**Hand-over note: visit to the carton printer**

They want a driverless, laser-guided vehicle that carries two pallets at a time from the presses to the store and passes them sideways to fixed roller conveyors. That means two powered roller beds on one vehicle. Today this is truck work, and they can't fill the shifts. With their sister plants we expect 40 vehicles a year.

Fixed by the site:
- Conveyor rollers are 515 mm above the floor, in two lanes 1,295 mm apart. The vehicle docks between conveyors standing 1.55 m apart and serves both sides.
- Pallets are 800 x 1,200 and 1,000 x 1,200 mm and travel along their 1,200 side. Each weighs up to 2,500 kg, and stacks are up to 1.5 m tall. Either bed may be loaded alone.
- Batteries are their reach-truck trays to DIN 43531, 1,223 x 283 x 784 mm, 48 V, with 160 A plugs. The powered changer pushes or pulls 2.5 kN, and its table height adjusts.

Targets:
- Length under 3.8 m (goods lift), height under 2.6 m (doorways), own mass with battery under 2,700 kg.
- Turns round within a 5 m circle.
- 0.85 m/s with both beds full; at least 0.4 m/s with one pallet on either bed.
- Hands over a pallet within 10 s.
- Runs 8 hours on a battery, travelling laden half the time, at no more than 6.5 kW continuous.
- People share the aisles: ISO 3691-4, and a stop within 1.2 m of detecting someone.
- 300,000 full loads on each bed. Dry, level indoor floor.

Works cost should stay under €65,000, with no more than €30,000 of tooling for the whole vehicle. We are a steel fabrication shop. Our mill takes nothing longer than 700 mm, so a welded frame can't be machined afterwards, and we have two welders for this job.

## Design

**Where the wheels go**

Two pallets in lanes 1,295 mm apart make a long deck, and the vehicle must still turn within 5 m. I put one steered drive wheel under a tractor at the front, 235 mm behind the bumper's face, and two sets of load wheels where the beds meet, at 2,185. At 90 degrees of steering the vehicle turns about the middle of the load axle. The front corner then sweeps 2.26 m, a circle of 4.5 m.

The price is an overhanging rear pallet. Its middle lies at 2,807, which is 622 mm behind the axle. With the axle under that middle it would take nothing off the drive wheel, but the front corner would sweep 2.87 m, a 5.7 m circle. That loses.

Driving the load wheels instead would give good grip, but a standard upright drive is over 700 mm tall and there are only 435 mm under the rollers. Two special low drives with two inverters don't suit the cost aim.

The battery stands crosswise behind the drive wheel. Lengthwise it would add 940 mm, and 3.45 m would become 4.4 m.

**The light drive wheel**

I estimate 13.6 kN on the drive wheel empty, to be confirmed on scales. A full rear bed takes off 24.5 x 622 / 1,950 = 7.8 kN, a full front bed adds 8.5. So with centred pallets the wheel carries about 14 kN with both full, 22 with the front alone and only about 5.7 with the rear alone.

At a friction of 0.45 that last case passes 2.6 kN. Travel at 3.5% resistance needs (2,300 + 2,500) x 9.81 x 0.035 = 1.65 kN. It moves, but it can't brake hard.

Ballast to keep 9 kN on the wheel even with a lone 800 mm pallet hard to the rear, which leaves 4.1, means about 500 kg over it, and 2,800 kg breaks the mass limit. Instead, a strain sensor on each outrigger's front web weighs the wheel before every move. With 9 kN or more the vehicle runs at 0.85 m/s and stops at 0.45 m/s². Below that, or with a sensor fault, it runs at 0.5 m/s and stops at 0.4 m/s².

This also settles the cells. Lead-acid is the cheaper choice, and 24 cells of 27.4 kg with the tray weigh about 750 kg, putting 6.1 kN on the drive wheel. A lithium pack 500 kg lighter would take off 4 kN and leave too little grip. Without any battery, a full rear bed would tip the vehicle. A bistable bolt therefore locks the tray. Unless a fitter uses his key, it is drawn only when both sensors read 9 kN or more. Against tipping after the key is used, a steel foot is welded under each outrigger's tail, 35 mm above the floor. When the feet land, the drive wheel has risen 35 x 1,950 / 1,099 = 62 mm; on the bare tail it would be 151. The 35 mm allow 20 for the lift's sill and 15 for worn tyres and flexing. The sill itself has to be measured on site before release.

**Drive and steering**

Fully laden, 7,300 kg at 3.5% needs 2.5 kN, or 376 N m at a 300 mm wheel. A 4 kW motor at 1,500 rpm through 24:1 gives 550 N m rated and 0.98 m/s. The controller holds it to the 0.85 m/s asked, for the battery's sake.

Turning the wheel on the spot under 22 kN takes about 0.45 x 22,000 x 0.0275 = 270 N m. A 750 W servo through 56:1 and a 32 to 100 tooth pair, 175:1 in all, gives 350 N m and 100 degrees a second.

Gearbox, motors, steering reducer and slewing ring are bought. They are carried by a 25 mm seat of 390 x 596 mm, which fits our mill. It is machined loose and bolted up under the welded frame with eight M12 screws, and the wheel's load presses it home. Six leads to the drive unit twist between two grommets 540 mm apart on the steering axis, so 90 degrees of lock is 167 degrees a metre.

**Beams past the wheels**

The outriggers are box beams 75 wide and 158 high, bent and welded from 8 mm S355. The wheel wells cut them open just where the rear pallet's moment peaks: 24.5 x 0.622 / 2 = 7.6 kN m a side. A 25 mm doubler inside the outer wall carries it past. Taken alone, 125 mm deep with the pin's bore in it, it sees about 135 MPa at its lower edge before the frame's own weight, and 165 if an 800 mm pallet stands hard to the rear. Its ends taper to the beam's neutral axis, where the welds see little stress. At 900 mm it is too long for the mill, so its bore is opened on the drill press before welding, and a bar through both bores aligns the well in the jig.

The axle carries 57 kN with both beds full, 14.3 kN on each of four wheels. Each pair is built on a sleeve at the bench and held by one pin. Its 35 mm shank alone sees about 160 MPa, so the pin is 42CrMo4.

Tractor and outrigger frame are welded separately, so both welders can work at once, and joined by eight M16 bolts. Between front-only and rear-only loads the joint swings by 16.3 x 0.547 = 8.9 kN m. Over 82 mm between bolt rows that is 27 kN a bolt, well under the preload of about 80 kN for an M16 of grade 8.8. Sleeves with a 20 mm bore take up the welding tolerance.

**Moving the pallets**

Each bed has seven 80 x 3 rollers with 1,066 mm between the guide flanges at the tube. Standing on the bed, a 1,200 mm pallet rests on at least six, so a roller carries 4.1 kN and sees 43 MPa evenly loaded, or 87 if it all bore at mid-span.

Motorised rollers would need fourteen motors and drives. One 750 W gear motor a bed, with seven equal chain loops of 40 links, costs less. The loops set the pitch: (40 - 15) / 2 x 15.875 = 198.4 mm. The motor hangs the same distance from two rollers, so it uses the same loop. At 5% resistance a pallet needs 49 N m against 130 rated.

Two 60 x 60 x 6 stringers carry each bed's rails and overhang the rear posts. With an 800 mm pallet hard to the rear, a 65 x 15 flat under each lowers the stress in the tube's top from 142 to 93 MPa.

**Battery, covers and wiring**

On painted steel at 0.4 the tray would need 2.9 kN, more than the changer has. On acetal strips at 0.25 it needs 1.8.

The hood, lid and front cover are vacuum-formed ABS. An injection tool for a hood this size would break the €30,000 by itself. Small fittings are printed in nylon, and the frames are laser-cut plate and sawn tube.

The laser's window stands at 2.27 m, above stacks that reach 2.02 m. Its cable runs inside a gantry post. Deck cables pass through bushed holes in the wing, bulkhead and crossmembers. An aluminium panel on the bulkhead carries the electrics. Front and rear safety scanners and a contact edge along each side watch for people.

**Assembly and service**

The frames are bolted together, then come load wheels, drive unit, electrics, bench-built beds, gantry, battery and covers. The front cover comes off with two screws and exposes fuses, plugs and brake release. Fit bolts with hexagon heads let a roller be changed on the vehicle.

**Check against the brief**

- Roller height 515 mm, lanes 1,295 mm, 1,066 mm between the flanges for pallets up to 1,000: met.
- Width 1,388 mm in the 1.55 m dock, length 3,454, height 2,322: met.
- Mass: met by estimate, 2,300 kg; to be weighed.
- Turning circle 4.5 m: met.
- Speed: 0.85 m/s with both beds full, 0.5 with the rear alone: met by calculation for centred pallets. An 800 mm pallet can stand 133 mm to the rear. Two full ones there leave about 11 kN on the drive wheel. A limit of 12 kN would hold the vehicle to 0.5 m/s; with 9 kN it keeps its 0.85: met by calculation. Stopping at 0.45 m/s² then takes 7,300 x 0.45 = 3.3 kN of the 0.45 x 9 = 4.05 kN grip, where 0.6 m/s² would take 4.4. One there on the rear bed alone leaves 1.85 kN of grip for the 1.65 needed: to be tested. If the wheel slips, the mass limit leaves room for just under 400 kg of ballast. Stopping that load at 0.4 m/s² takes 4,800 x 0.4 = 1.92 kN, 0.07 more than the grip. Rolling resistance also brakes, and 0.2% of the weight is enough to cover that: met by calculation, to be tested.
- Handover: 1,269 mm at 0.19 m/s, about 7 s: met.
- Battery change: the 283 mm tray has 289 between bulkhead and guides: met. Pull 1.8 kN by calculation; to be tested.
- Eight hours: 80% of 22.3 kWh allows 2.2 kW on average. Travelling laden half the time and running back empty the other half, with 0.2 for the electronics, takes (2.5 + 0.8) x 0.85 / 0.75 / 2 + 0.2 = 2.1 kW: not shown yet. At the motor's 0.98 m/s it would be 2.4. The 2.1 is only 0.1 under what the battery allows, with the resistance and the 0.75 assumed, so the draw has to be measured over a whole shift, empty runs included. Above 2.2 it needs tyres that roll more easily.
- Power: laden travel at 0.85 m/s with the steering at its rating draws (2.5 x 0.85 + 0.75) / 0.75 + 0.2 = 4.0 kW: met by calculation. With the beds standing still, traction and steering both at their ratings draw (4 + 0.75) / 0.8 = 5.9 kW, and the electronics about 0.2. That is only 0.4 under the limit, and the 0.8 for motors and inverters is assumed and has to be measured. Peaks of seconds go higher.
- Stopping: 0.80 m plus 0.2 s of travel, 0.97 m. This and ISO 3691-4 are to be tested.
- 300,000 loads: I estimate 0.9 million centred loads at the worst weld, behind the stringers' rear post. With 800 mm pallets always hard to the rear, the rear rail carries 1.22 times as much, and 0.9 / 1.22³ leaves 0.5 million. To be tested.
- Cost and tooling: not costed; both sums have to be drawn up from quotes before release. Lead cells, equal chain loops, formed covers and no machining after welding serve it.

Weak spots I accept: a lone rear pallet travels slowly, and the battery can't be changed under it. A wheel locked by the brake reads as standing, so the scanner fields then keep their size for 2 s; a stop from 0.85 m/s at 0.45 m/s² takes 1.9.

design.py (build123d, millimetres) builds the pieces and their assembly, and ends with product, the parts list, where each made piece names the folder of its shop programs. Its other words: bodies: what moves as one, the first standing still; joins: how the copies of a body hold; joints: a tree, each at 0 in the pose drawn; stops: copies that meet at the end of a range; couples: gears, screws, belts and cables; rolls: how it runs on the floor; cables: drawn only; order: each copy with the way it comes from, and how far; show: about six seconds of the product at work; along: threaded on before the wire is fixed; carries: the load of its use; yearly: how many are made in a year; spec: the ratings, loads, sizes and flows of such a product; drives: what moves each axis; tools: tool points with their payload. Part 1 of 6:

FILE: design.py
"""Laser-guided conveyor vehicle: a tractor with one steered drive wheel, on an outrigger frame with two roller beds.

x runs from the bumper's face to the rear, the vehicle's left is -y. Frame plates and covers are drawn on the vehicle's
lines, bed pieces from the bed's front face, the drive unit about the steering axis, and all else about its own origin.
"""
import functools
import math
from collections import namedtuple

from build123d import *


X, Y, Z = Vector(1, 0, 0), Vector(0, 1, 0), Vector(0, 0, 1)
SIDES = (-1, 1)  # left, right
PITCH = {3: 0.5, 4: 0.7, 5: 0.8, 6: 1, 8: 1.25, 10: 1.5, 12: 1.75, 16: 2}  # ISO metric coarse
CLINCH_HOLE = 8.7  # of an M6 self-clinching nut
EDGE_BREAK = 0.3  # of the cut edges that a hand meets, on blanks too large to tumble; bevelled at the bench
CLEAR = {3: 3.4, 4: 4.5, 5: 5.5, 6: 6.6, 8: 9, 10: 11, 12: 13.5, 16: 17.5}  # ISO 273 medium
HEADS = {  # width and height of a screw's head, and its key
    "ISO4762": {3: (5.5, 3, 2.5), 4: (7, 4, 3), 5: (8.5, 5, 4), 6: (10, 6, 5), 8: (13, 8, 6), 10: (16, 10, 8), 12: (18, 12, 10),
                16: (24, 16, 14)},
    "ISO7380": {4: (7.6, 2.2, 2.5), 5: (9.5, 2.75, 3), 6: (10.5, 3.3, 4), 10: (17.5, 5.5, 6)},
    "ISO4017": {8: (13, 5.3, 0), 10: (16, 6.4, 0), 12: (18, 7.5, 0), 16: (24, 10, 0)},
    "ISO10642": {5: (11.2, 3.1, 3), 6: (13.4, 3.7, 4)}, "ISO4026": {4: (4, 0, 2), 5: (5, 0, 2.5), 6: (6, 0, 3)},
    "TAPPING": {3.5: (6.6, 2.9, 2)}}

# ---- Tractor frame
FRAME_Z = 95  # underside of both frames
SIDE_Y, SIDE_T = 500, 10
INNER_Y = SIDE_Y - SIDE_T
TAPER_X, TAPER = 300, 16  # ahead of here each side turns in by this angle
NOSE_X, NOSE_BEND_X, NOSE_BEND_R, NOSE_TOP = 110, 322, 16, 390
BULKHEAD_X, BULKHEAD_T = 426, 12
BAY_X = BULKHEAD_X + BULKHEAD_T
BAY_WALL_X, BAY_WALL_T = 762, 20
FLOOR_Z, FLOOR_T, SLIDE_T = 195, 12, 10
KNEE_Z, KNEE_T, KNEE_W, KNEE_CLIP = FRAME_Z + 11, 8, (40, 140), 8  # under the floor; widths at the bulkhead and the bay wall
SLIDE_X, SLIDE_W, SLIDE_RAMP = (485, 680), 50, (35, 6)  # length and drop of the ramp at each end
OPENING_X, OPENING_R = (BAY_X - 3, 745), 10  # the battery's way through the side plates stands back from the bulkhead and the guides
GUIDE_X, GUIDE_Y, GUIDE_Z, GUIDE_T, GUIDE_RAMP = 727, 470, (300, 900), 10, (100, 23)  # length and depth of their ramps
COLUMN_X, COLUMN_Y, BAND_Z = 752, INNER_Y - SIDE_T, 1078
TAB_X = (568, 610)  # the side plate's tab over the battery; the column's band and the roof lap it from inside
REAR_X, REAR_T = 847, 8
ROOF_Z, ROOF_T = 1135, 12
SEAT_X, SEAT_Y, SEAT_Z, SEAT_T = 32, 300, 427, 25
SEAT_TOP = SEAT_Z + SEAT_T
SEAT_PLAY, SEAT_FRAME_T, SEAT_FRAME_W = 2, 20, (40, 16)  # the welded frame that the seat is bolted under: its sides and back
SEAT_FRAME_TOP, SEAT_SCREW_X, SEAT_SCREW_Y = SEAT_TOP + SEAT_FRAME_T, (80, 205, 290, 380), SEAT_Y - SEAT_FRAME_W[0] / 2
CHEEK_T, TOW_EYE = 12, (72, 370, 30)  # x, z and diameter of the eyes for towing and lifting
WING_X, WING_T = 115, BULKHEAD_T  # the plates between the cheeks and the side plates
WING_Z = NOSE_TOP - WING_T
WING_TOP = WING_Z + WING_T / 2
WING_SLOT_X, WING_WAY = 365, (186, 384, 25)  # the deck cables' way; x, y and diameter of that of the sensors' leads
BEAM_X, BEAM_T, BEAM_Y, BEAM_Z = 5, 15, 500, (165, 308)  # the beam behind the bumper; the corner housings lie on it
STAY_Z, STAY_T = 1046, 10
# The drive unit's leads twist between two grommets on the steering axis, 540 apart: 167 degrees a metre at full lock
LOOP_D, LOOP_T, LOOP_Z, MAST_X = 50, 5, (850, 1390), 186
LOOP_ARM = LOOP_D / 2 + 10
LOOP_LEADS = [(-6, -12, 11), (-6, 0, 11), (-6, 12, 11), (9, -10, 5), (9, 0, 5), (9, 10, 5)]  # x, y and diameter
DUCT_Y, DUCT_Z, DUCT_D = (250, 290, 330), 165, 25  # ways of the deck cables
LEAD_WAY = (-190, 1085, 70)  # y, z and diameter of the battery leads' way
DECK_WAY = (396, 44, 66)  # y, height and straight length of the deck cables' way through the bulkhead
CHARGE_WAY = (396, 490, 36)  # x, z and diameter of the charging leads' way

# ---- Outrigger frame
RIG_X, RIG_END, RIG_Y, RIG_W, RIG_T, RIG_TOP, RIG_R = BAY_WALL_X + BAY_WALL_T, 3310, 650, 75, 8, 245, 16
RIG_IN = RIG_Y - RIG_W
YOKE = (100, 150, 8)  # the front crossmember's section
SLEEVE_D, SLEEVE_T, SLEEVE_L, FRAME_WASHER = 32, 6, YOKE[0] + 8, (17, 30, 3)  # round the frame bolts, with 2 of play
JOINT_Y = (370, 430)  # the frame bolts lie near the outriggers, and clear of the front shroud's way down
CROSS, CROSS_T = 80, 5
SKIRT_T = 8
SKIRT_EDGE = [(215, 500), (325, 606, 260), (560, 660, 700), (RIG_END, 660)]
SKIRT_LUG_X, SKIRT_LUG, SKIRT_LUG_T = 380, 40, 12  # holds the skirt's nose to the tractor
EDGE_RAIL_T, EDGE_SCREW_IN, EDGE_SCREW_X = 3, 25, (850, 1220, 1590, 1970, 2400, 2830, 3260)  # the safety edge's carrier rail
EDGE_NOSE_SCREWS = (50, 250, 450)  # along the curve
EDGE_FIXED_X, EDGE_SLOT_L = EDGE_SCREW_X[2], 9  # one round hole locates the rail; the others are slots that give 2 each way
AXLE_X, WHEEL_D = 2185, 300
AXLE_Z = WHEEL_D / 2
WHEEL_W, WHEEL_GAP, HUB_D, PIN_D = 60, 6, 240, 45  # twin wheels
WHEEL_BEARING = (PIN_D, 85, 19)  # 6209
WHEEL_SEAT_R, HUB_R, PIN_R, SPACER_RING = WHEEL_BEARING[1] / 2 - 0.01, HUB_D / 2 + 0.04, PIN_D / 2 - 0.015, (PIN_D + 0.3, 55)
HUB_BORE_R, SPACER_COLLAR = WHEEL_SEAT_R - 5, (74, 14)  # the collar centres the bearings' spacer in the hub
SHANK_D, PIN_PLAY, PIN_THREAD = 35, 0.25, 30  # the play takes up what the welding jig leaves
DOUBLER_T, WELL_L, WELL_T, WELL_CHEEK_T = 25, 320, 12, 15
DOUBLER_L, DOUBLER_TAPER, DOUBLER_NOSE = 900, 160, 30  # it laps the closed box at both ends of the well
WELL_TOP_R, WELL_FOOT_R = 40, 25  # corners of the cuts in the beam's top and in the skirt
WELL_OUT = RIG_Y - RIG_T - DOUBLER_T
WHEEL_Y = [WELL_OUT - WHEEL_GAP - WHEEL_W / 2 - k * (WHEEL_W + WHEEL_GAP) for k in (0, 1)]
WELL_IN = WELL_OUT - 2 * WHEEL_W - 3 * WHEEL_GAP
WELL_CHEEK_Y = WELL_IN - WELL_CHEEK_T
WHEEL_COLLAR_T = 3  # the wheels are drawn against the well's cheek, so the rest of the outer gap is free for the well's tolerance
WHEEL_SLEEVE_Y = WHEEL_Y[0] + WHEEL_W / 2 + WHEEL_COLLAR_T
WHEEL_SLEEVE_L, WHEEL_SLEEVE_BORE = WHEEL_SLEEVE_Y - WELL_IN - 1, SHANK_D + 0.25
PIN_L, PIN_HEAD_L, KEEPER_D, KEEPER_T = RIG_Y - WELL_CHEEK_Y - 2, RIG_Y - WHEEL_SLEEVE_Y, 70, 8
MUDGUARD_R, MUDGUARD_T, MUDGUARD_W, MUDGUARD_ARC = 158, 3, 140, 50
TAIL_L, TAIL_Y, TAIL_T, TAIL_Z = 120, 405, 5, 150  # housings of the rear scanners
TAIL_SCANNER = (RIG_END + 68, 590)
TAIL_FOOT_W, TAIL_FOOT_X, TAIL_FOOT_Y, TAIL_FOOT_Z = 40, RIG_END - 26, RIG_IN + 22, 35  # z is its height above the floor
STOP_BOX_X, STOP_BOX_Y, STOP_BOX_Z, STOP_BOX_HOLES = 2010, 562, 312, [(-26, -28), (26, 28)]
STOP_FOOT_W = 30
# Ahead of the first bed's crossmember only the drive wheel's load changes the outriggers' moment: 7 um/m a kN at these sensors
LOAD_SENSOR, LOAD_SENSOR_FOOT, LOAD_SENSOR_X, LOAD_SENSOR_Z, LOAD_SENSOR_PITCH = (90, 26, 16), 8, 960, 207, 70

# ---- Roller beds
BED_X, RAIL_Y, RAIL_Z, RAIL_T = (882, 2177), 669, 385, 6
BOX_W, BOX_TOP, BOX_T = 70, 550, 3
WEB_X, WEB_Y, CHAIN_WAY = 12, 620, 112  # the rail inside the chain box
HUB_GAP, WALL_SEAM, SILL_LAP = 3, 1, 4  # round the hubs, between wall and sill, and of the sill over the motor plate
BOX_TAB_Y, BOX_TAB_X = (-298, 298), 44
REAR_RAIL_X, REAR_RAIL_TOP, REAR_RAIL_T = 1191, 553, 8
REAR_RAIL_R, REAR_RAIL_W = 15 + REAR_RAIL_T, 48  # a heel as round as this sheet's bend needs, and a foot that takes its bolts
RAILS_T = (RAIL_T, REAR_RAIL_T)
CHAIN_P, CHAIN_ROLLER, CHAIN_INSIDE, CHAIN_W, CHAIN_H = 15.875, 10.16, 9.65, 17, 14.7  # ISO 606 10B-1
TEETH, TOOTH_W, TOOTH_TIP_D, SPROCKET_HUB_D = 15, 9, 83.2, 58
TOOTH_RELIEF = (2, 7.5)  # ISO 606 side relief: across and down the tooth; an arc, drawn straight
SPROCKET_R = CHAIN_P / 2 / math.sin(math.pi / TEETH)
LOOP_LINKS = 40
ROLLER_P = (LOOP_LINKS - TEETH) / 2 * CHAIN_P
ROLLERS, ROLLER_D, ROLLER_T, ROLLER_Z = 7, 80, 3, 475
ROLLER_Y = [(k - (ROLLERS - 1) / 2) * ROLLER_P for k in range(ROLLERS)]
ROLLER_BEARING, ROLLER_SPACER = (20, 47, 14), 7  # 6204
HUB_BEARING = (*ROLLER_BEARING[:2], 18)  # 4204, two rows, 12.5 kN static: chain and load put 8.4 kN on it at the peak torque
FIT_D, FIT_L, FIT_BOLT_L, AXLE_BORE_L, AXLE_THREAD = 11, 12.5, 30, 8, 28  # DIN 609 M10 fit bolts locate the axles in the rails
SEAT_BORE, SPIGOT_R, AXLE_SPACER, SHIELD_GAP = 40, ROLLER_D / 2 - ROLLER_T - 0.2, (ROLLER_BEARING[0] + 0.3, 28, 44), 1.5
ROLLER_FLOAT = 0.5  # at each end, for the tolerance of the welded roller
AXLE_FROM = WEB_X + RAIL_T
AXLE_L, AXLE_D = REAR_RAIL_X - AXLE_FROM, ROLLER_BEARING[0] - 0.04
HUB_X, HUB_L, COLLAR_T, SPIGOT_L = AXLE_FROM + ROLLER_SPACER, 50, 3, 14
ROW_X = (7, 30)  # the two rows of teeth, from the hub's end
TUBE_X = HUB_X + HUB_L + COLLAR_T
TUBE_L = REAR_RAIL_X - ROLLER_SPACER - COLLAR_T - TUBE_X
FLANGE_D, FLANGE_BORE, FLANGE_H, FLANGE_T, FLANGE_IN = 150, ROLLER_D + 0.3, 12, 2.5, 4
STRINGER, STRINGER_T, STRINGER_Y = 60, 6, 397
RAIL_SCREW_X = (44, REAR_RAIL_X + REAR_RAIL_R + 11)
STRINGER_X = (4, RAIL_SCREW_X[1] + 19)  # the rear plug stays clear of the rail's nut
STRINGER_FLANGE, STRINGER_FLANGE_X = (1080, 65, 15), 660  # the flat bar under each stringer, and the x of its middle
PEDESTAL_X, PAD, PAD_T, FOOT_T, POST, POST_R = (195, 860), (160, 130), 15, 10, 50, 3
PAD_HOLES = [(-62, -50), (62, 50)]
CROSS_X = [bed + x for bed in BED_X for x in PEDESTAL_X]
BED_MOTOR_X, MOTOR_PLATE_T, MOTOR_PLATE_Z, BED_PILOT = 90, 20, (230, 305), (80, 14)  # z under the belly and the arms
CHAIN_TAKE_UP, JACK_X, JACK_L, MOTOR_WASHER = 6, 81, 40, (10.5, 28, 4)
BED_MOTOR_Y, BED_MOTOR_Z = ROLLER_P / 2, ROLLER_Z - ROLLER_P * math.sin(math.radians(60))  # one loop's length from two rollers
CHAIN_GUARD_Y, SHROUD_X, SHROUD_T, SHROUD_Z, SHROUD_FOOT, SHROUD_SCREW_Z = 652.5, 8, 2, (238, 383), 30, 355
IO_X, IO_PITCH, IO_SOCKET_P, DECK_LEAD_Z = 560, 184, 20, 288
CELL_WAY_D = 14  # passes an M8 plug
CELL_ROD_X, CELL_ROD_D, CELL_CLAMP_Z, CELL_HOOD_Z, CELL_HOOD_H = -12.5, 12, 536, 560, 108
CLAMP, CLAMP_OFFSET, CLAMP_PITCH, BRACKET_SHEET = (48, 28), 4, 32, 3  # the set screw lies so far above the middle, the two screws below it
CLAMP_THREAD = 11
CELL_ROD, CELL_HOLES, CELL_HOOD_W, CELL_HOOD_L, CELL_PLUG = (503, 620), [(16, 34), (34, 96)], 52, 43, (34, 10, 18)
DIAGONAL = 39  # the third light beam crosses the bed at this angle
PHOTOCELLS = [(-615, 0), (630, 0), (530, -DIAGONAL)]  # y, turn
REFLECTOR_Y, SLANT_REFLECTOR_Y, REFLECTOR_Z, PADDLE = (-620, 620), -535, 615, 102
STEM_Z, STEM_W, STEM_T, REFLECTOR_HOLES, REFLECTOR_T = (510, 536), 26, 3, (-36, 36), 7
PADDLE_RIM = 15  # folded forward, to shield the reflector's edges

# ---- Drive unit
STEER_X, STEER_RANGE, STEER_STOP = 235, 90, 95
DRIVE_W, DRIVE_RIM_D, WHEEL_BOLT_R = 110, 230, 50
HEAD_Z, HEAD_TOP, HEAD_D, LOBE_Y, LOBE_R = 306, 355, 270, 100, 88
SPUR_RATIO, BEVEL_RATIO, SPUR_Z, CROWN_R, LEG_Y, LEG_R = 4, 6, (311, 331), 90, (74, 150), 105
WHEEL_WEB, OUTPUT_FLANGE_T, OUTPUT_D, WHEEL_PILOT = (8, 24), 22, 50, 60
MODULE, GEAR_TEETH, PINION_TEETH, ENCODER_TEETH, GEAR_W, PINION_W, BACKLASH = 3, 100, 32, 20, 30, 38, 0.15
PINION_R, ENCODER_R = (MODULE * (GEAR_TEETH + teeth) / 2 for teeth in (PINION_TEETH, ENCODER_TEETH))
PINION_TOP, PINION_BOSS_D = HEAD_TOP + GEAR_W + 2, 60
RING_Z, RING_H, RING_BORE, RING_RACE_D, RING_D, RING_STEP = HEAD_TOP + GEAR_W, 40, 190, 254, 320, 5
RING_IN_R, RING_OUT_R, SEAT_HOLE_D = 110, 145, 244
MOTOR_D, MOTOR_Z, MOTOR_TOP, MOTOR_BOLT_R, MOTOR_FOOT, BRAKE_H = 180, RING_Z + RING_H, 680, 78, 14, 55
MOTOR_SHAFT_L, MOTOR_KEY_Z, INPUT_D = 48, MOTOR_Z - 27, 36
TERMINAL_X, TERMINAL_Z, TERMINAL_P = -100, 670, 24
RECESS_D, RECESS_DEPTH = RING_D + 0.1, RING_Z + RING_STEP + RING_H - SEAT_Z
STOP_R, STOP_D, STOP_L, STOP_THREAD = 186, 40, 100, 28
STOP_ANGLE = STEER_STOP + math.degrees(math.acos((STOP_R ** 2 + LOBE_Y ** 2 - (LOBE_R + STOP_D / 2) ** 2) / (2 * STOP_R * LOBE_Y)))
SWITCH_R, SWITCH_ANGLE, SWITCH_L = 174, 113, 100
STEER_RATIO, BED_RATIO = 56, 64
Keyed = namedtuple("Keyed", "d key_w key_h key_l shaft_depth hub_depth")  # a shaft's end with a key to DIN 6885 A
MOTOR_END = Keyed(22, 6, 6, 32, 3.5, 2.8)
REDUCER_END, REDUCER_HUB_L = Keyed(32, 10, 8, 45, 5, 3.3), 50  # flank pressure 77 MPa at the beds' rated torque, 67 at the steering's
PINION_Z = PINION_TOP - REDUCER_HUB_L
REDUCER, REDUCER_D, REDUCER_L, REDUCER_STAGE = 115, 90, 130, (112, 46)  # flange, body, length; diameter and length of the output stage
REDUCER_FOOT, REDUCER_BOLT_R, REDUCER_SHOULDER_D, REDUCER_THREAD, PILOT_PLAY = 18, 65, 40, 28, 0.06
STEER_PILOT = (70, SEAT_TOP - PINION_TOP - 2)  # a long nose, with the output bearing close over the pinion
SERVO, SERVO_L, SERVO_PLUGS = 80, 190, (250, 295)
WASHER_D, WASHER_T = 44, 4
ENCODER_PILOT, ENCODER_PIN = 30, 3
ENCODER_Z, ENCODER_BOLT, ENCODER_SHAFT_D, ENCODER_TEETH_W, ENCODER_HUB_D, ENCODER_HUB_L = 368, 24, 10, 14, 28, 28
ENCODER_PIN_Z = (ENCODER_TEETH_W + ENCODER_HUB_L) / 2
BRAKE_D, BRAKE_TOP, MOTOR_ENCODER_H = 130, MOTOR_TOP + BRAKE_H, 30
LEAD_CLAMP_HOLES = [(38, s * 44) for s in SIDES]

# ---- Bumper
BUMPER_Y, BUMPER_Z, BUMPER_TOP = 318, 150, 312
BUMPER_HOLES = [(s * 207, z) for s in SIDES for z in (190, 225)]
CORNER_T, CORNER_Y, CORNER_Z = 4, 321, 200
CORNER_EDGE = [(1, CORNER_Y), (1, 818, 74), (226, 483)]
CORNER_HOLES = [(334, 180), (334, 288)]
CORNER_STUDS, CORNER_STUD_L = [(482, 228), (482, 285)], 30  # inside the wall, through the beam's end
# Turned so, each 270 degree field runs from straight across the front, 72 behind the bumper's face, to straight back along the side.
SCANNER_AT, SCANNER_TURN, SCANNER_BACK, SCANNER_Z = (72, 578), 45, 56, 85
SCANNER_HOLES, SCANNER_PLUG_Z, SCANNER_DISPLAY, SCANNER_EAR = [(-30, 130), (30, 130)], 170, 28, (58, 90)
GUARD_X, GUARD_Y, GUARD_Z, GUARD_T = (16, 146), 655, 62, 8
HANGER_HOLES = [(58, 205), (98, 205)]

# ---- Gantry
GANTRY_X, GANTRY_Y, GANTRY_TOP, GANTRY_TUBE, GANTRY_T = 803, 367, 2182, 40, 3
GANTRY_FOOT, GANTRY_FOOT_T, GANTRY_HOLES = (68, 116), 8, [(a * 16, b * 42) for a in SIDES for b in SIDES]
GANTRY_INLET_Z, GANTRY_OUTLET_Y, GANTRY_OUTLET_Z, GANTRY_WAY_D = 1200, 0, 2162, 20  # the ways pass an M12 plug
NAV_X, SHELF_R, SHELF_Y, SHELF_T, RIM_T = 627, 148, 250, 6, 3
SHELF_Z = GANTRY_TOP - GANTRY_TUBE + 2
GUSSET_Y, LEVEL_R, BUFFER_H, LEVEL_T = 140, 106, 18, 6
PLINTH_R, PLINTH_H, PLINTH_EDGE = 94, 28, 6
NAV_HOLES, NAV_W, NAV_H = [(-35, -35), (35, 35)], 112, (24, 64, 110, 120)  # tops of base, body, window and cap
NAV_LEDGE, GUSSET_HOOK, STRAP_W = 7, 56, 16

# ---- Battery and charging block
TRAY, TRAY_T, TRAY_X = (283, 1223, 784), 4, 582.5  # DIN 43531 C
TRAY_Z = FLOOR_Z + FLOOR_T + SLIDE_T
TRAY_R, TRAY_LEG = 10, 48  # the ends are folded round the corners, which lead the tray into its bay
CELL, CELL_ROWS, CELL_POST = (65, 198, 700), (4, 6), 62  # 3 PzS 465
PACKING = (15, 25)
LOCK_T, LOCK_X, LOCK_Z, LOCK_DEPTH, LOCK_HOLES = 8, (385, 640), 1062, 22, [(589, 1090), (589, 1122)]
LOCK_FINGER_X, NOTCH_W, LOCK_CATCH = (BAY_X - 18, BAY_X + 20), (12, 26), (52, 21, 20)  # the notch's floor and mouth
BATTERY_STOP_T, BATTERY_STOP_Y, BATTERY_STOP_Z = 15, 645, 280
BOLT_AT, BOLT_D, BOLT_HOLE, BOLT_REACH, BOLT_STROKE = (436, 950), 15, 22, 26, 20  # y and z of the interlock's bolt; its hole in the tray
INTERLOCK, INTERLOCK_FOOT, INTERLOCK_DROP, INTERLOCK_PITCH = (46, 110, 72), 6, 30, 130  # its middle lies so far under the bolt
TRAY_CLIP, TRAY_CLIP_Y = (30, 20, 2), (-470, -546, -584)
GRIP_D, GRIP_L = 20, 110
PLUG_AT = (-325, 1085)
CHARGE_X, CHARGE_Y, CHARGE_Z, CHARGE_T = (150, 432), 590, (380, 578), 3
CHARGE_SCREW_Z, CHARGE_SCREW_X, CHARGE_FLANGE = (432, 530), 410, 32
BLOCK_AT, BLOCK, BLOCK_CHAMFER, BLOCK_RAMP = (298, 464), (256, 164, 18), 8, (40, 12)  # the charger's brushes run up the ramp
CONTACT, CONTACT_AT, CONTACT_SUNK, CONTACT_PITCH, CONTACT_LEAD_X = (190, 36, 5), [(12, -47), (12, 47)], 2, 76, 38
CRIMP = (8.2, 12.2, 14)  # bore, diameter and length of the closed sleeve on a strip's back
BLOCK_HOLES, STRIP_PLAY = [(-64, 0), (88, 0)], 0.6

# ---- Electrics
PANEL_T, PANEL_Y, PANEL_Z = 8, 410, (490, 1040)
PANEL_X = BULKHEAD_X - PANEL_T
PANEL_HOLES = [(s * 390, z) for s in SIDES for z in (510, 1020)]
UNIT_FOOT, UNIT_EAR, SOCKET_H = 5, 8, 10
UNITS = {  # width, height, depth over the sockets; places (y, z) on the panel
    "Traction inverter": ((200, 240, 75), [(265, 650)]),
    "Motor drive": ((110, 170, 48), [(-315, 610), (-190, 610), (-65, 610)]),
    "Converter": ((160, 110, 48), [(-300, 790)]),
    "Contactor": ((64, 100, 70), [(160, 840), (80, 840), (160, 960)]),  # line, charging plus, charging minus
    "Precharge unit": ((80, 100, 48), [(90, 640)]),
    "Main fuse": ((130, 66, 40), [(290, 850)]),
    "Computer": ((210, 150, 48), [(-250, 950)]),
    "Safety controller": ((190, 130, 48), [(-20, 965)]),
    "Sounder": ((80, 110, 45), [(290, 970)])}
TERMINALS = {  # studs for cable lugs: to the vehicle's right, and up
    "Traction inverter": {"plus": (-65, 80), "minus": (85, 80), "return": (55, 80), "U": (-40, -60), "V": (-10, -60), "W": (20, -60)},
    "Contactor": {"line": (16, 10), "load": (-16, 10)},
    "Main fuse": {name: (21 * k - 52.5, 0) for k, name in enumerate(("63 A in", "63 A", "160 A", "charge", "20 A", "battery"))}}
SAFETY_PLUGS = ["computer", "board", "steering angle", "travel", "deck", "inverter", *(f"mirror contact {k}" for k in (1, 2, 3)),
                "drive 1", "drive 2", "drive 3", "interlock", "wheel load 1", "wheel load 2",
                *(f"{name} {s}" for name in ("edge", "scanner", "side sensor", "stop", "reset") for s in SIDES)]
COMPUTER_PLUGS = ["key", "hand control", "display", "antenna -1", "antenna 1", "laser"]
PLUGS = {  # keyed plugs, likewise
    "Traction inverter": {"bus": (-85, 15), "encoder": (-50, 15), "safety": (-85, 50)},
    "Motor drive": {"plus": (35, 56), "minus": (35, 36), "plus on": (-35, 56), "minus on": (-35, 36), "bus": (-35, 12), "safety": (0, 12),
                    "bus on": (35, 12), "motor": (-35, -50), "feedback": (-5, -25), "limits": (35, -50)},
    "Converter": {"plus": (40, 20), "minus": (10, -20), "out": (60, -20), "on": (-30, 20)},
    "Contactor": {"coil": (-14, -22), "mirror contact": (14, -22)},
    "Precharge unit": {"line": (22, 16), "load": (-22, 16), "coil": (0, -20)},
    "Computer": {"supply": (85, -35), "safety": (85, -10), "bus": (-85, -35),
                 **{name: (30 * k - 75, 30) for k, name in enumerate(COMPUTER_PLUGS)}},
    "Safety controller": {name: (20 * (k % 9) - 80, 30 * (k // 9) - 30) for k, name in enumerate(SAFETY_PLUGS)},
    "Sounder": {"supply": (0, -20)}}
BOARD, BOARD_R, BOARD_AT, BOARD_LIFT, BOARD_PLUG_H = (200, 100, 1.6), 3, (-95, 800), 10, 9
BOARD_PLUGS = {"supply": (72, -38), "line contactor": (42, -38), "precharge": (14, -38), "brake": (-14, -38),
               "charge contactor": (-42, -38), "sounder": (-70, -38), "computer": (64, 38), "safety controller": (0, 38), "lights": (-44, 38)}
BOARD_HOLES = [(a * 94, b * 44) for a in SIDES for b in SIDES]

# ---- Covers
# tilt and height of the planes they stand on for trimming
HOOD_STAND, LID_STAND, FRONT_STAND = (28.5, 954.5), (10, 1439.5), (88.6, -71)
HOOD_WALL, HOOD_FOOT_Z, HOOD_TAIL_X, HOOD_TRIM = 3.6, 1040, 740, 6
HOOD_RIBS = [  # y in front, y behind, x at the foot, knee x, knee z, knee blend, z at the taper, peak x, peak z, tail z, blend across
    (165, 190, 29, 53, 1484, 185, 1522, 612, 1579, 1520, 45),
    (255, 340, 37, 62, 1470, 165, 1500, 600, 1554, 1482, 25),
    (340, 412, 41, 52, 1531, 110, 1550, 598, 1584, 1476, 25),
    (415, 482, 68, 79, 1511, 90, 1523, 598, 1552, 1446, 14),
    (450, 508, 98, 109, 1488, 65, 1499, 592, 1528, 1417, 0)]
HOOD_HEM = [(34, 0, 1106), (35, 125, 1117), (42, 240, 1140), (46, 312, 1161), (48, 336, 1188), (62, 386, 1203), (96, 444, 1225)]
HOOD_TAIL = [(694, 502, 1452), (700, 445, 1490), (700, 400, 1497)]
LID_EDGE = [(162, 0, 1497, 1200), (166, 130, 1498, 150), (226, 216, 1504, 60), (400, 228, 1532, 150), (468, 166, 1550, 70),
            (492, 98, 1556, 9), (524, 96, 1562, 12)]
LID_GAP, FINGER_X, FINGER_Y = 2.5, 134, 88
HINGE_X, HINGE_W, HINGE_LEAF, HINGE_T, HINGE_PIN, LID_OPEN = 523, 170, 26, 2, 8, 90
HINGE_HOLES = [(s * 15, y) for s in SIDES for y in (-62, -36, 36, 62)]
LIGHTS, LENS_BAND, LED_BAND = {"front": (0.165, 0.625), "rear": (0.785, 0.925)}, (0.17, 0.72), (0.36, 0.52)
LIGHT_SLOT, LENS_WALL, LENS_GLUE, LED_T = (0.3, 0.6), 3.6, 0.2, 1.4  # the hood is slotted behind each lens
LIGHT_SLOT_CORNERS = ([(0, 8), (7, 60), (9, 60), (15, 60), (16, 8)], [(0, 8), (16, 8)])  # in sixteenths of the run, and radius
LENS_STANDS = {"front": (52, 20, 3.5), "rear": (-17, 22, 2.5)}  # tilt and roll of the plane of both ends, and their bevel
SCREEN_AT, SCREEN_LEAN, SCREEN, BEZEL, BEZEL_NECK = (100, 0, 1358), 14, (196, 142), (250, 204), (226, 178)
BEZEL_HOLE, SCREEN_HOLES = [(38, 116, 1279), (93, 116, 1457)], [(a * 104, b * 80) for a in SIDES for b in SIDES]
FLAP_Z, FLAP, KEYS_AT, KEYS, KEY_PITCH = 1186, (36, 92), (-203, 1223), (56, 104), 41
FLAP_T, FLAP_PIN, FLAP_PIVOT, KNUCKLE_R, KNUCKLE_W, FLAP_PLAY = 4, 2, (-42, 3.3), 3, 24, 0.3  # the pivot: down the face and out of it
FLAP_SHOULDER = (KNUCKLE_R + 1.3, FLAP_T - FLAP_PIVOT[1])  # from the pivot; it meets the seat's ears when the flap is wide open
FLAP_OPEN = 180 - math.degrees(math.asin(KNUCKLE_R / math.hypot(*FLAP_SHOULDER)) + math.atan2(*FLAP_SHOULDER[::-1]))
SERVICE_AT, SERVICE_COLLAR = -20, (27, 2)  # the hand control's socket under the flap
BUTTONS_AT, BUTTON_PITCH, BUTTON_HOLE = (418, 452), 71, 22.5  # IEC 60947-5-1 panel holes
ANTENNA_AT, ANTENNA_H, ANTENNA_LEAN = (550, 187), 105, 9
LUG_X, LUG_T, LUG_HOLES, LUG_SLEEVE_D = (505, 615), 16, [(525, 1490), (595, 1490)], 11
BRACKET_HOLES_Y, BRACKET_T, BRACKET_W, BRACKET_H, BRACKET_REACH = (-70, 70), 2, 190, 60, 54
COVER_PEG_H, COVER_LUG_W, COVER_LUG_T = 4, 36, 8
PEG_X, PEG_Y, PEG_D = 116, 28, 9
PLATE_T = 2.5  # of the printed panels on the hood
FRONT_WALL, FRONT_Z, FRONT_NET_Z, CHIN_Z, FRONT_Y = 3.6, 316, (290, 1260), 395, 436
FRONT_SEAM = 12  # of its outer edge under the hood's; about 6 stay clear, and it is lifted by 4 to come off
FRONT_RIBS = [  # y, x at the foot, x at the chin, x and z where the grip scoop begins, its depth, blend across
    (165, 2, -9, 26, 1082, 24, 45),
    (255, 8, 0, 36, 1118, 16, 25),
    (340, 14, 15, 44, 1150, 0, 25),
    (412, 46, 48, 70, 1150, 0, 14),
    (444, 84, 86, 104, 1150, 0, 0)]
POCKET_Y, POCKET_Z, POCKET_RIM, POCKET_X = (368, 418), (397, 665), 12, 115
COVER_SCREW_AT = (POCKET_Y[0] + 16, POCKET_Z[0] + 29)  # at the bottom of each pocket's lower recess
POCKET_SLEEVE, COVER_WASHER = (9, 13, 16), (6.4, 17, 3)  # the screw has 1.5 of play each way
SIDE_SENSOR_AT, SIDE_SENSOR_HOLES = (POCKET_X + 3, 399, 570), (-40, 40)
ARM_T, ARM_W, ARM_SCREW_X, ARM_WASHER = 6, 36, (150, 175), (8.4, 16, 1.6)  # carries a side sensor on the frame
COVER_T, COVER_R = 2, 200
COVER_STUDS = [(352, 700), (352, 1100), (400, 1400), (640, 1420)]


# ======== Drawing aids ========

def rounded_path(corners, close=False):
    """Straights through the corners (x, y) or (x, y, radius), as a wire."""
    points = [Vector(c[0], c[1]) for c in corners]
    edges, ends = [], []
    for k, (corner, p) in enumerate(zip(corners, points)):
        if len(corner) < 3 or not corner[2]:
            ends.append((p, p, None))
            continue
        back, ahead = (points[k - 1] - p).normalized(), (points[(k + 1) % len(points)] - p).normalized()
        half, radius = math.acos(back.dot(ahead)) / 2, corner[2]
        a, b = p + back * (radius / math.tan(half)), p + ahead * (radius / math.tan(half))
        ends.append((a, b, Edge.make_three_point_arc(a, p + (back + ahead).normalized() * (radius / math.sin(half) - radius), b)))
    for k, (_, b, arc) in enumerate(ends):
        edges += [arc] if arc else []
        following = ends[(k + 1) % len(ends)][0]
        if (close or k + 1 < len(ends)) and (following - b).length > 1e-6:
            edges.append(Edge.make_line(b, following))
    return Wire(edges)


class Contour(BaseSketchObject):
    """A polygon whose corners may be rounded."""

    def __init__(self, corners, mode=Mode.ADD):
        face = Face(rounded_path(corners, close=True))
        super().__init__(face if face.normal_at().Z > 0 else -face, mode=mode)


def beside(corners, distance):
    """The same line of corners moved to its left, with the radii to suit."""
    points, out = [Vector(c[0], c[1]) for c in corners], []
    for k, (corner, p) in enumerate(zip(corners, points)):
        a = (p - points[k - 1] if k else points[1] - p).normalized()
        b = (points[k + 1] - p).normalized() if k + 1 < len(points) else a
        q = p + Z.cross(a + b) * (distance / (1 + a.dot(b)))
        out.append((q.X, q.Y, corner[2] - math.copysign(1, a.cross(b).Z) * distance) if len(corner) > 2 else (q.X, q.Y))
    return out


def Folded(corners, thickness):
    """The section of a bent sheet: one face runs through the corners, and the metal lies to their left."""
    return Contour([*corners, *beside(corners, thickness)[::-1]])


def both_sides(half):
    """An outline from its half at positive first coordinates."""
    return [*half, *((-c[0], *c[1:]) for c in half[::-1] if c[0])]


def Span(u0, u1, v0, v1, radius=0, mode=Mode.ADD):
    return Contour([(u0, v0, radius), (u1, v0, radius), (u1, v1, radius), (u0, v1, radius)], mode)


def block(x0, x1, y0, y1, z0, z1, mode=Mode.ADD):
    with Locations(((x0 + x1) / 2, (y0 + y1) / 2, (z0 + z1) / 2)):
        Box(abs(x1 - x0), abs(y1 - y0), abs(z1 - z0), mode=mode)


def facing(point, way):
    """The place at a point whose z axis looks that way."""
    return Plane(origin=point, z_dir=way).location


def rods(d, length, way, points, mode=Mode.ADD):
    with Locations(*(facing(p, way) for p in points)):
        Cylinder(d / 2, length, align=(Align.CENTER, Align.CENTER, Align.MIN), mode=mode)


def holes(d, way, points, reach=30):
    """Holes through all that lies within reach of the points."""
    rods(d, 2 * reach, way, [Vector(p) - Vector(way) * reach for p in points], Mode.SUBTRACT)


def tapped(d, depth, way, points):
    """Blind threads, with the core hole three pitches deeper."""
    rods(d, depth, way, points, Mode.SUBTRACT)
    rods(d - PITCH[d], depth + 3 * PITCH[d], way, points, Mode.SUBTRACT)


def countersunk(d, way, points):
    """Holes for ISO 10642 screws."""
    holes(CLEAR[d], way, points)
    with Locations(*(facing(p, way) for p in points)):
        Cone(1.12 * d, 0, 1.12 * d, align=(Align.CENTER, Align.CENTER, Align.MIN), mode=Mode.SUBTRACT)


def break_edges(part, thickness, size, openings=False):
    """Chamfers a sheet piece's outline on both sides, and its openings if asked; a size of 0 leaves it as cut."""
    if size:
        sides = part.faces().filter_by(lambda face: 2 * face.area / sum(edge.length for edge in face.edges()) > 1.2 * thickness)
        rims = [edge for face in sides for edge in (face if openings else face.outer_wire()).edges()]
        chamfer([edge for edge in rims if rims.count(edge) == 1], size)


def turned(profile, mode=Mode.ADD):
    """A body of revolution about z from its corners (radius, z)."""
    with BuildSketch(Plane.XZ) as half:
        Contour(profile)
    revolve(half.sketch, Axis.Z, mode=mode)


def sleeve(bore, d, z0, z1, edge=0.5):
    """The profile of a ring with broken edges."""
    a, b = bore / 2, d / 2
    return [(a + edge, z0), (b - edge, z0), (b, z0 + edge), (b, z1 - edge), (b - edge, z1), (a + edge, z1), (a, z1 - edge), (a, z0 + edge)]


def circle_of(radius, count, z=0, start=0):
    return [Vector(radius, 0, z).rotate(Axis.Z, start + 360 * k / count) for k in range(count)]


def lengthwise(y):
    """The plane of the side view at y; extrusions go toward -y."""
    return Plane.XZ.offset(-y)


def gear_outline(teeth):
    """Involute teeth, 20 degrees, with one tooth on the x axis."""
    pitch_r, pressure = MODULE * teeth / 2, math.radians(20)
    base, root, tip = pitch_r * math.cos(pressure), pitch_r - 1.25 * MODULE, pitch_r + MODULE
    involute = lambda r: math.sqrt(max((r / base) ** 2 - 1, 0)) - math.acos(min(base / r, 1))
    half = lambda r: math.degrees((math.pi * MODULE / 2 - BACKLASH) / (2 * pitch_r) + involute(pitch_r) - involute(r))
    at = lambda r, angle: Vector(r, 0).rotate(Axis.Z, angle)
    start, edges = max(base, root), []
    radii = (start, (2 * start + tip) / 3, tip)
    for k in range(teeth):
        a, step = 360 * k / teeth, 360 / teeth
        edges += [Edge.make_three_point_arc(*(at(r, a + s * half(r)) for r in radii)) for s in SIDES]
        edges += [Edge.make_line(at(root, a + s * half(root)), at(start, a + s * half(start))) for s in SIDES if start > root]
        edges.append(Edge.make_three_point_arc(at(tip, a - half(tip)), at(tip, a), at(tip, a + half(tip))))
        edges.append(Edge.make_three_point_arc(at(root, a + half(root)), at(root, a + step / 2), at(root, a + step - half(root))))
    return Face(Wire(edges))


def tooth_gap():
    """One gap of the sprocket, on the x axis: the roller's seat and two flanks."""
    seat, flare = CHAIN_ROLLER / 2 + 0.07, math.radians(28)
    bottom = SPROCKET_R - seat / math.sin(flare)
    return [(bottom, 0, seat), *((SPROCKET_R + 5, s * (SPROCKET_R + 5 - bottom) * math.tan(flare)) for s in SIDES)]


def keyway(end, z0, z1):
    """DIN 6885 keyway in a hub."""
    block(0, end.d / 2 + end.hub_depth, -end.key_w / 2, end.key_w / 2, z0, z1, Mode.SUBTRACT)


# ======== Sculpted skins ========

def blended(corners, blends):
    """The corners of a polygon, with a further point before and after each."""
    out = [corners[0]]
    for a, b, c, r in zip(corners, corners[1:], corners[2:], blends):
        out += [b + (a - b).normalized() * r, b, b + (c - b).normalized() * r]
    return out + [corners[-1]]


def fair(poles):
    spans = len(poles) - 3
    return Edge.make_bspline(poles, [0] * 3 + list(range(spans + 1)) + [spans] * 3, 3)


def net(ribs, blends, count):
    """Sections across the vehicle, at even steps along the ribs of its right half."""
    rows = zip(*(rib.positions([k / count for k in range(count + 1)]) for rib in ribs))
    return [blended([Vector(p.X, -p.Y, p.Z) for p in row[::-1]] + list(row), blends[::-1] + blends) for row in rows]


@functools.cache
def hood_ribs():
    return [fair(blended([Vector(foot, front, HOOD_FOOT_Z), Vector(knee_x, front, knee_z), Vector(TAPER_X, rear, taper_z),
                          Vector(peak_x, rear, peak_z), Vector(HOOD_TAIL_X, rear, tail_z)], [knee, 40, 80]))
            for front, rear, foot, knee_x, knee_z, knee, taper_z, peak_x, peak_z, tail_z, _ in HOOD_RIBS]


@functools.cache
def hood_net():
    return net(hood_ribs(), [r[-1] for r in HOOD_RIBS[:-1]], 30)


@functools.cache
def front_net():
    low, high = FRONT_NET_Z
    ribs = [fair(blended([Vector(foot, y, low), Vector(chin, y, CHIN_Z), Vector(x, y, z), Vector(x + scoop + 1, y, z + 50),
                          Vector(x + scoop + 3, y, high)], [30, 20, 20]))
            for y, foot, chin, x, z, scoop, _ in FRONT_RIBS]
    return net(ribs, [r[-1] for r in FRONT_RIBS[:-1]], 40)


@functools.cache
def lifted(skin, height):
    """The sections of a skin, moved outward by height. The first and the last stay in their planes."""
    rows, out = skin(), []
    for i, row in enumerate(rows):
        along = [b - a for a, b in zip(rows[max(i - 1, 0)], rows[min(i + 1, len(rows) - 1)])]
        if i in (0, len(rows) - 1):
            square = (row[0] - row[len(row) // 2]).cross(row[-1] - row[0])
            along = [square * math.copysign(1, square.dot(a)) for a in along]
        steps = [(b - a).normalized() for a, b in zip(row, row[1:])]
        across = [a + b for a, b in zip(steps[:1] + steps, steps + steps[-1:])]
        out.append([p + a.cross(c).normalized() * height for p, a, c in zip(row, along, across)])
    return out


@functools.cache
def surface(skin, height):
    return Shell.make_loft([Wire([fair(row)]) for row in lifted(skin, height)]).face()


@functools.cache
def layer(skin, low, high):
    """The solid between two heights over a skin."""
    return Solid.make_loft([Wire([fair(a), Edge.make_line(a[-1], b[-1]), fair(b[::-1]), Edge.make_line(b[0], a[0])])
                            for a, b in zip(lifted(skin, high), lifted(skin, low))])


# Each cover leaves its tool, and is trimmed, square to the plane that it stands on.
HOOD_VIEW, LID_VIEW, FRONT_VIEW = (Plane.XY.rotated((0, -tilt, 0)).offset(height) for tilt, height in (HOOD_STAND, LID_STAND, FRONT_STAND))
VIEW = {hood_net: HOOD_VIEW, front_net: FRONT_VIEW}


def outside(skin, height):
    """All that lies beyond a skin."""
    return Solid.extrude(surface(skin, height), VIEW[skin].z_dir * 300)


def inside(skin, height):
    return Solid.extrude(surface(skin, height), VIEW[skin].z_dir * -300)


def meets(skin, height, point, way):
    """Where a line meets a skin, and the outward normal there."""
    at, normal = min(surface(skin, height).find_intersection_points(Axis(point, way)), key=lambda hit: (hit[0] - Vector(point)).length)
    return at, normal * math.copysign(1, normal.dot(VIEW[skin].z_dir))


def seat_on(skin, height, points, way):
    """How far a flat face through the points moves that way until it touches the skin."""
    return min((meets(skin, height, p, way)[0] - p).dot(way) for p in points)


def seen(point, view=HOOD_VIEW):
    """A point (x, y, z) or (x, y, z, radius) as it lies in the view."""
    p = view.to_local_coords(Vector(point[0], point[1], point[2]))
    return (p.X, p.Y, *point[3:])


def whole(half):
    """An outline in a view, from its right half."""
    return [*half, *((c[0], -c[1], *c[2:]) for c in half[::-1] if abs(c[1]) > 1e-6)]


def hem(corners):
    """The lower edge of the hood through its corners in a view: a long arc, a step, and the run out to each side."""
    arc = [(u, -v) for u, v in corners[3:0:-1]] + corners[:4]
    return [Edge.make_spline([Vector(c) for c in arc]),
            *(e for s in SIDES for e in rounded_path([(u, s * v, 14 * (k == 1)) for k, (u, v) in enumerate(corners[3:])]).edges())]


@functools.cache
def hood_outline():
    low, tail = [seen(p) for p in HOOD_HEM], [seen(p) for p in HOOD_TAIL]
    side = [(u, v - HOOD_TRIM) for u, v in (seen(tuple(row[-1])) for row in hood_net()) if low[-1][0] + 10 < u < tail[0][0] - 10]
    edges = [Edge.make_spline([Vector(u, s * v) for u, v in (low[-1], *side, tail[0])]) for s in SIDES]
    return Face(Wire([*hem(low), *edges, *rounded_path(whole(tail)).edges()]))


@functools.cache
def hood_openings():
    with BuildSketch() as openings:
        edge = [seen(p) for p in LID_EDGE]
        Contour(whole(edge))
        Span(seen((FINGER_X, 0, LID_EDGE[0][2] - 8))[0], edge[0][0] + 30, -FINGER_Y, FINGER_Y, 8)
        (u0, v), (u1, _) = (seen(p) for p in BEZEL_HOLE)
        Span(u0, u1, -v, v, 12)
        for run, corners in zip(LIGHTS.values(), LIGHT_SLOT_CORNERS):
            a, b = ([(*seen(tuple(line[k])), r) for k, r in corners] for line in shoulder_lines(run, LIGHT_SLOT, 0.012, 16))
            for s in SIDES:
                Contour([(u, s * v, r) for u, v, r in a + b[::-1]])
    return openings.sketch


@functools.cache
def lid_outline():
    return Face(rounded_path(whole([seen(p, LID_VIEW) for p in LID_EDGE]), close=True).offset_2d(-LID_GAP))


@functools.cache
def front_outline():
    top = [seen((x, min(y, FRONT_Y), z - FRONT_SEAM - max(y - FRONT_Y, 0)), FRONT_VIEW) for x, y, z in HOOD_HEM]
    foot, side = seen((FRONT_RIBS[3][1], FRONT_Y, FRONT_Z), FRONT_VIEW)
    return Face(Wire([*hem(top), *rounded_path([top[-1], (foot, side), (foot, -side), (top[-1][0], -side)]).edges()]))


@functools.cache
def front_openings():
    with BuildSketch() as openings:
        for s in SIDES:
            Span(*(seen((FRONT_RIBS[3][1], 0, z), FRONT_VIEW)[0] for z in POCKET_Z), s * POCKET_Y[0], s * POCKET_Y[1], 8)
    return openings.sketch


def shoulder_lines(run, band, inset, count):
    """Points on both edges of a strip along the bevel of the hood's right shoulder."""
    steps = [run[0] + inset + (run[1] - run[0] - 2 * inset) * k / count for k in range(count + 1)]
    crest, edge = (rib.positions(steps) for rib in hood_ribs()[2:4])
    return [[p + (q - p) * f for p, q in zip(crest, edge)] for f in band]

def shoulder_band(run, band, inset=0.0, view=HOOD_VIEW):
    a, b = ([Vector(seen(tuple(p), view)) for p in side] for side in shoulder_lines(run, band, inset, 12))
    return Face(Wire([Edge.make_spline(a), Edge.make_line(a[-1], b[-1]), Edge.make_spline(b[::-1]), Edge.make_line(b[0], a[0])]))


def through(outline, view=HOOD_VIEW):
    """The prism of an outline in a view."""
    return Solid.extrude(view * outline, view.z_dir * 2000)


def on_hood(point, way, lift=0.0):
    """The plane that touches the hood where the line meets it; its x axis lies across the vehicle."""
    at, normal = meets(hood_net, 0, point, way)
    return Plane(at + normal * lift, x_dir=Y - normal * normal.Y, z_dir=normal)


def tapered(x, y=SIDE_Y, start=TAPER_X):
    """The y of the tractor's side at x."""
    return y - max(start - x, 0) * math.tan(math.radians(TAPER))


def standing(shape, view):
    """A cover as it stands on the router's table."""
    with BuildPart() as part:
        add(view.to_local_coords(shape))
    return part.part


def mirrored(shape):
    with BuildPart() as part:
        add(shape.mirror(Plane.XZ))
    return part.part


# ======== Covers ========

SCREEN_PLANE = Plane(SCREEN_AT, x_dir=-Y, z_dir=(-X).rotate(Axis.Y, SCREEN_LEAN))
KEYS_PLANE, FLAP_PLANE = on_hood((0, *KEYS_AT), X, PLATE_T), on_hood((0, 0, FLAP_Z), X, PLATE_T)
SERVICE_SEAT = FLAP_PLANE.location * Pos(0, SERVICE_AT)
FLAP_AXIS = facing(FLAP_PLANE.from_local_coords((0, *FLAP_PIVOT)), Y)
BUTTON_PLANES = [on_hood((BUTTONS_AT[0], s * BUTTONS_AT[1], 1600), Z, PLATE_T) for s in SIDES]
ANTENNA_PLANES = [on_hood((ANTENNA_AT[0], s * ANTENNA_AT[1], 1600), Z, 0.05) for s in SIDES]
HINGE_PLANE = on_hood((HINGE_X, 0, 1600), Z, 0.05)
KEY_SEATS = [KEYS_PLANE.location * Pos(0, s * KEY_PITCH / 2) for s in SIDES]
STOP_SEATS, RESET_SEATS = ([plane.location * Pos(0, way * BUTTON_PITCH / 2) for plane in BUTTON_PLANES] for way in SIDES)
HINGE_SEATS = [HINGE_PLANE.location * Pos(y, u) for u, y in HINGE_HOLES]  # four on the hood, then four on the lid
LED_LEADS = [on_hood((p.X, s * p.Y, p.Z), HOOD_VIEW.z_dir, -LED_T).location for s in SIDES for run in LIGHTS.values()
             for p in [sum((rib.position_at(sum(run) / 2) * f for rib, f in zip(hood_ribs()[2:4], (0.57, 0.43))), Vector())]]
BUTTON_SEATS = [*KEY_SEATS, *STOP_SEATS, *RESET_SEATS, SERVICE_SEAT]
HOOD_HOLES = {BUTTON_HOLE: BUTTON_SEATS, CLEAR[12]: [plane.location for plane in ANTENNA_PLANES],
              CLEAR[4]: HINGE_SEATS[:4]}
BRACKET_Z = (SEAT_TOP, STAY_Z + STAY_T)
BRACKET_LEAN = math.degrees(math.atan2(FRONT_RIBS[0][3] - FRONT_RIBS[0][2], FRONT_RIBS[0][4] - CHIN_Z))
BRACKET_X = [meets(front_net, -FRONT_WALL, (0, 0, z), X)[0].X + 0.1 for z in (SEAT_TOP, STAY_Z + STAY_T + BRACKET_T)]
PEGS = [(PEG_X, s * PEG_Y, STAY_Z + STAY_T) for s in SIDES]


def bored(d, places):
    with Locations(*places):
        Cylinder(d / 2, 30, mode=Mode.SUBTRACT)


def make_hood():
    with BuildPart() as part:
        with BuildSketch(HOOD_VIEW), Locations(*((seen(HOOD_TAIL[0])[0], s * HOOD_TAIL[0][1]) for s in SIDES)):
            Circle(40)  # the rear corners keep a little of the flange
        extrude(amount=HOOD_WALL)
        add(inside(hood_net, -HOOD_WALL / 2), mode=Mode.SUBTRACT)
        add(layer(hood_net, -HOOD_WALL, 0))
        add(through(hood_outline()), mode=Mode.INTERSECT)
        add([through(face) for face in hood_openings().faces()], mode=Mode.SUBTRACT)
        for d, places in HOOD_HOLES.items():
            bored(d, places)
    return standing(part.part, HOOD_VIEW)


def make_lid():
    with BuildPart() as part:
        add(layer(hood_net, -HOOD_WALL, 0))
        add(through(lid_outline(), LID_VIEW), mode=Mode.INTERSECT)
        bored(CLEAR[4], HINGE_SEATS[4:])
    return standing(part.part, LID_VIEW)


def make_front_cover():
    with BuildPart() as part:
        add(layer(front_net, -FRONT_WALL, 0))
        add(through(front_outline(), FRONT_VIEW), mode=Mode.INTERSECT)
        add([through(face, FRONT_VIEW) for face in front_openings().faces()], mode=Mode.SUBTRACT)
    return standing(part.part, FRONT_VIEW)


def make_finger_cup():
    """Closes the finger notch from below; the lid rests on its rear rim."""
    x0, x1, floor = FINGER_X - 10, LID_EDGE[0][0] + 34, LID_EDGE[0][2] - 36
    with BuildPart() as part:
        with BuildSketch(Plane.XY.offset(floor)):
            Span(x0, x1, -FINGER_Y - 12, FINGER_Y + 12, 10)
        extrude(amount=60)
        with BuildSketch(Plane.XY.offset(floor + 4)):
            Span(x0 + 10, x1 - 14, -FINGER_Y, FINGER_Y, 8)
        extrude(amount=60, mode=Mode.SUBTRACT)
        add(outside(hood_net, -HOOD_WALL - 0.1), mode=Mode.SUBTRACT)
    return part.part


def make_bezel():
    """A funnel from the hood's face down to the display."""
    with BuildPart() as part:
        with BuildSketch(SCREEN_PLANE):
            RectangleRounded(*BEZEL, 16)
        extrude(amount=100)
        add(layer(hood_net, 0.1, PLATE_T), mode=Mode.INTERSECT)
        with BuildSketch(SCREEN_PLANE, mode=Mode.PRIVATE) as neck:
            RectangleRounded(*BEZEL_NECK, 12)
        add(extrude(neck.sketch, 100, mode=Mode.PRIVATE) - outside(hood_net, 1))
        with BuildSketch(SCREEN_PLANE, mode=Mode.PRIVATE) as throat:
            RectangleRounded(*SCREEN, 3)
        with BuildSketch(SCREEN_PLANE.offset(60), mode=Mode.PRIVATE) as mouth:
            RectangleRounded(BEZEL_NECK[0] - 6, BEZEL_NECK[1] - 6, 10)
        loft([throat.sketch.face(), mouth.sketch.face()], mode=Mode.SUBTRACT)
        extrude(mouth.sketch, 40, mode=Mode.SUBTRACT)
        with BuildSketch(SCREEN_PLANE), Locations((0, -BEZEL[1] / 2)):
            RectangleRounded(FLAP[0] + 10, 10, 3)  # the notch over the flap
        extrude(amount=100, mode=Mode.SUBTRACT)
        rods(7, 11, -SCREEN_PLANE.y_dir, [SCREEN_PLANE.from_local_coords((60, -SCREEN[1] / 2, 30))], Mode.SUBTRACT)  # dimple in the sill
        rods(2.8, 13, SCREEN_PLANE.z_dir, [SCREEN_PLANE.from_local_coords(p) for p in SCREEN_HOLES], Mode.SUBTRACT)
    return part.part


def hood_panel(plane, outline):
    """A panel with a flat face, whose back is fitted to the hood."""
    extrude(plane * outline, -12)
    add(inside(hood_net, 0.1), mode=Mode.SUBTRACT)


def make_flap_seat():
    """Frames the hand control's socket; the flap hangs between its ears."""
    (w, h), (v, out) = FLAP, FLAP_PIVOT
    with BuildPart() as part:
        with BuildSketch(mode=Mode.PRIVATE) as face:
            Contour(both_sides([(w / 2, -h / 2), (w / 2, h / 2, 4)]))
        hood_panel(FLAP_PLANE, face.sketch)
        with BuildSketch(*(Plane(FLAP_PLANE.origin + Y * u, x_dir=FLAP_PLANE.y_dir, z_dir=Y) for u in (-w / 2, KNUCKLE_W / 2))):
            Contour([(-h / 2, 0), (v + KNUCKLE_R, 0), (v + KNUCKLE_R, out + KNUCKLE_R, KNUCKLE_R), (-h / 2, out + KNUCKLE_R)])
        extrude(amount=(w - KNUCKLE_W) / 2)
        holes(FLAP_PIN, Y, [FLAP_AXIS.position])
        bored(BUTTON_HOLE, [SERVICE_SEAT])
    return part.part


def make_flap():
    """Falls shut over the hand control's socket."""
    (w, h), (v, out), tongue = FLAP, FLAP_PIVOT, KNUCKLE_W / 2 - FLAP_PLAY
    with BuildPart() as part:
        with BuildSketch():
            Contour(both_sides([(w / 2, v + FLAP_SHOULDER[0]), (w / 2, h / 2, 4)]))
        extrude(amount=FLAP_T)
        block(-tongue, tongue, v, v + FLAP_SHOULDER[0], 2 * FLAP_PLAY, FLAP_T)
        rods(2 * KNUCKLE_R, 2 * tongue, X, [(-tongue, v, out)])
        with BuildSketch(Plane.XY.offset(FLAP_T)), Locations((0, SERVICE_AT)):
            SlotOverall(26, 14, rotation=90)
        extrude(amount=1.5)
        rods(SERVICE_COLLAR[0] + 1, SERVICE_COLLAR[1] + FLAP_PLAY, Z, [(0, SERVICE_AT, 0)], Mode.SUBTRACT)
        holes(FLAP_PIN + FLAP_PLAY, X, [(0, v, out)])
    return part.part


def make_key_panel():
    with BuildPart() as part:
        with BuildSketch(mode=Mode.PRIVATE) as face:
            RectangleRounded(*KEYS, 8)
        hood_panel(KEYS_PLANE, face.sketch)
        bored(BUTTON_HOLE, KEY_SEATS)
    return part.part


@functools.cache
def make_right_button_plate():
    with BuildPart() as part:
        with BuildSketch(mode=Mode.PRIVATE) as face:
            with GridLocations(0, BUTTON_PITCH, 1, 2):
                Circle(28)
            Rectangle(36, BUTTON_PITCH)
        hood_panel(BUTTON_PLANES[1], face.sketch)
        bored(BUTTON_HOLE, [STOP_SEATS[1], RESET_SEATS[1]])
    return part.part


def make_left_button_plate():
    return mirrored(make_right_button_plate())


def lens_view(which, side=1):
    """The plane that a lens stands on with both its ends, under its middle."""
    tilt, roll, bevel = LENS_STANDS[which]
    view = Plane(Rot(Y=-tilt) * Rot(X=-side * roll))
    points = [view.to_local_coords(meets(hood_net, LENS_GLUE, (p.X, side * p.Y, p.Z), view.z_dir)[0])
              for line in shoulder_lines(LIGHTS[which], LENS_BAND, 0, 2) for p in line]
    middle = sum(points, Vector()) / len(points)
    return view.shift_origin(view.from_local_coords((middle.X, middle.Y))).offset(min(p.Z for p in points) + bevel)


@functools.cache
def lens(which):
    """A strip of translucent sheet, bonded over the slot in the shoulder."""
    view = lens_view(which)
    with BuildPart() as part:
        add(layer(hood_net, LENS_GLUE, LENS_GLUE + LENS_WALL))
        add(through(shoulder_band(LIGHTS[which], LENS_BAND, view=view), view), mode=Mode.INTERSECT)
    return standing(part.part, view)


@functools.cache
def led_tape(which):
    """Lies in the hood's slot, in clear silicone on the lens's back; it is peeled off and changed from inside"""
    with BuildPart() as part:
        add(layer(hood_net, LENS_GLUE / 2 - LED_T, LENS_GLUE / 2))
        add(through(shoulder_band(LIGHTS[which], LED_BAND, 0.024)), mode=Mode.INTERSECT)
    return part.part


def make_right_front_lens():
    return lens("front")


def make_right_rear_lens():
    return lens("rear")


def make_left_front_lens():
    return mirrored(lens("front"))


def make_left_rear_lens():
    return mirrored(lens("rear"))


@functools.cache
def make_right_hood_lug():
    """Bonded under the shoulder and screwed to the side plate"""
    with BuildPart() as part:
        with BuildSketch(Plane.YZ.offset(LUG_X[0])):
            Contour([(INNER_Y, 1476), (INNER_Y, 1600), (INNER_Y - 36, 1600), (INNER_Y - 36, 1520), (INNER_Y - LUG_T, 1505),
                     (INNER_Y - LUG_T, 1476)])
        extrude(amount=LUG_X[1] - LUG_X[0])
        add(outside(hood_net, -HOOD_WALL - 0.1), mode=Mode.SUBTRACT)
        holes(LUG_SLEEVE_D + 0.4, Y, [(x, INNER_Y, z) for x, z in LUG_HOLES])
    return part.part


def make_left_hood_lug():
    return mirrored(make_right_hood_lug())
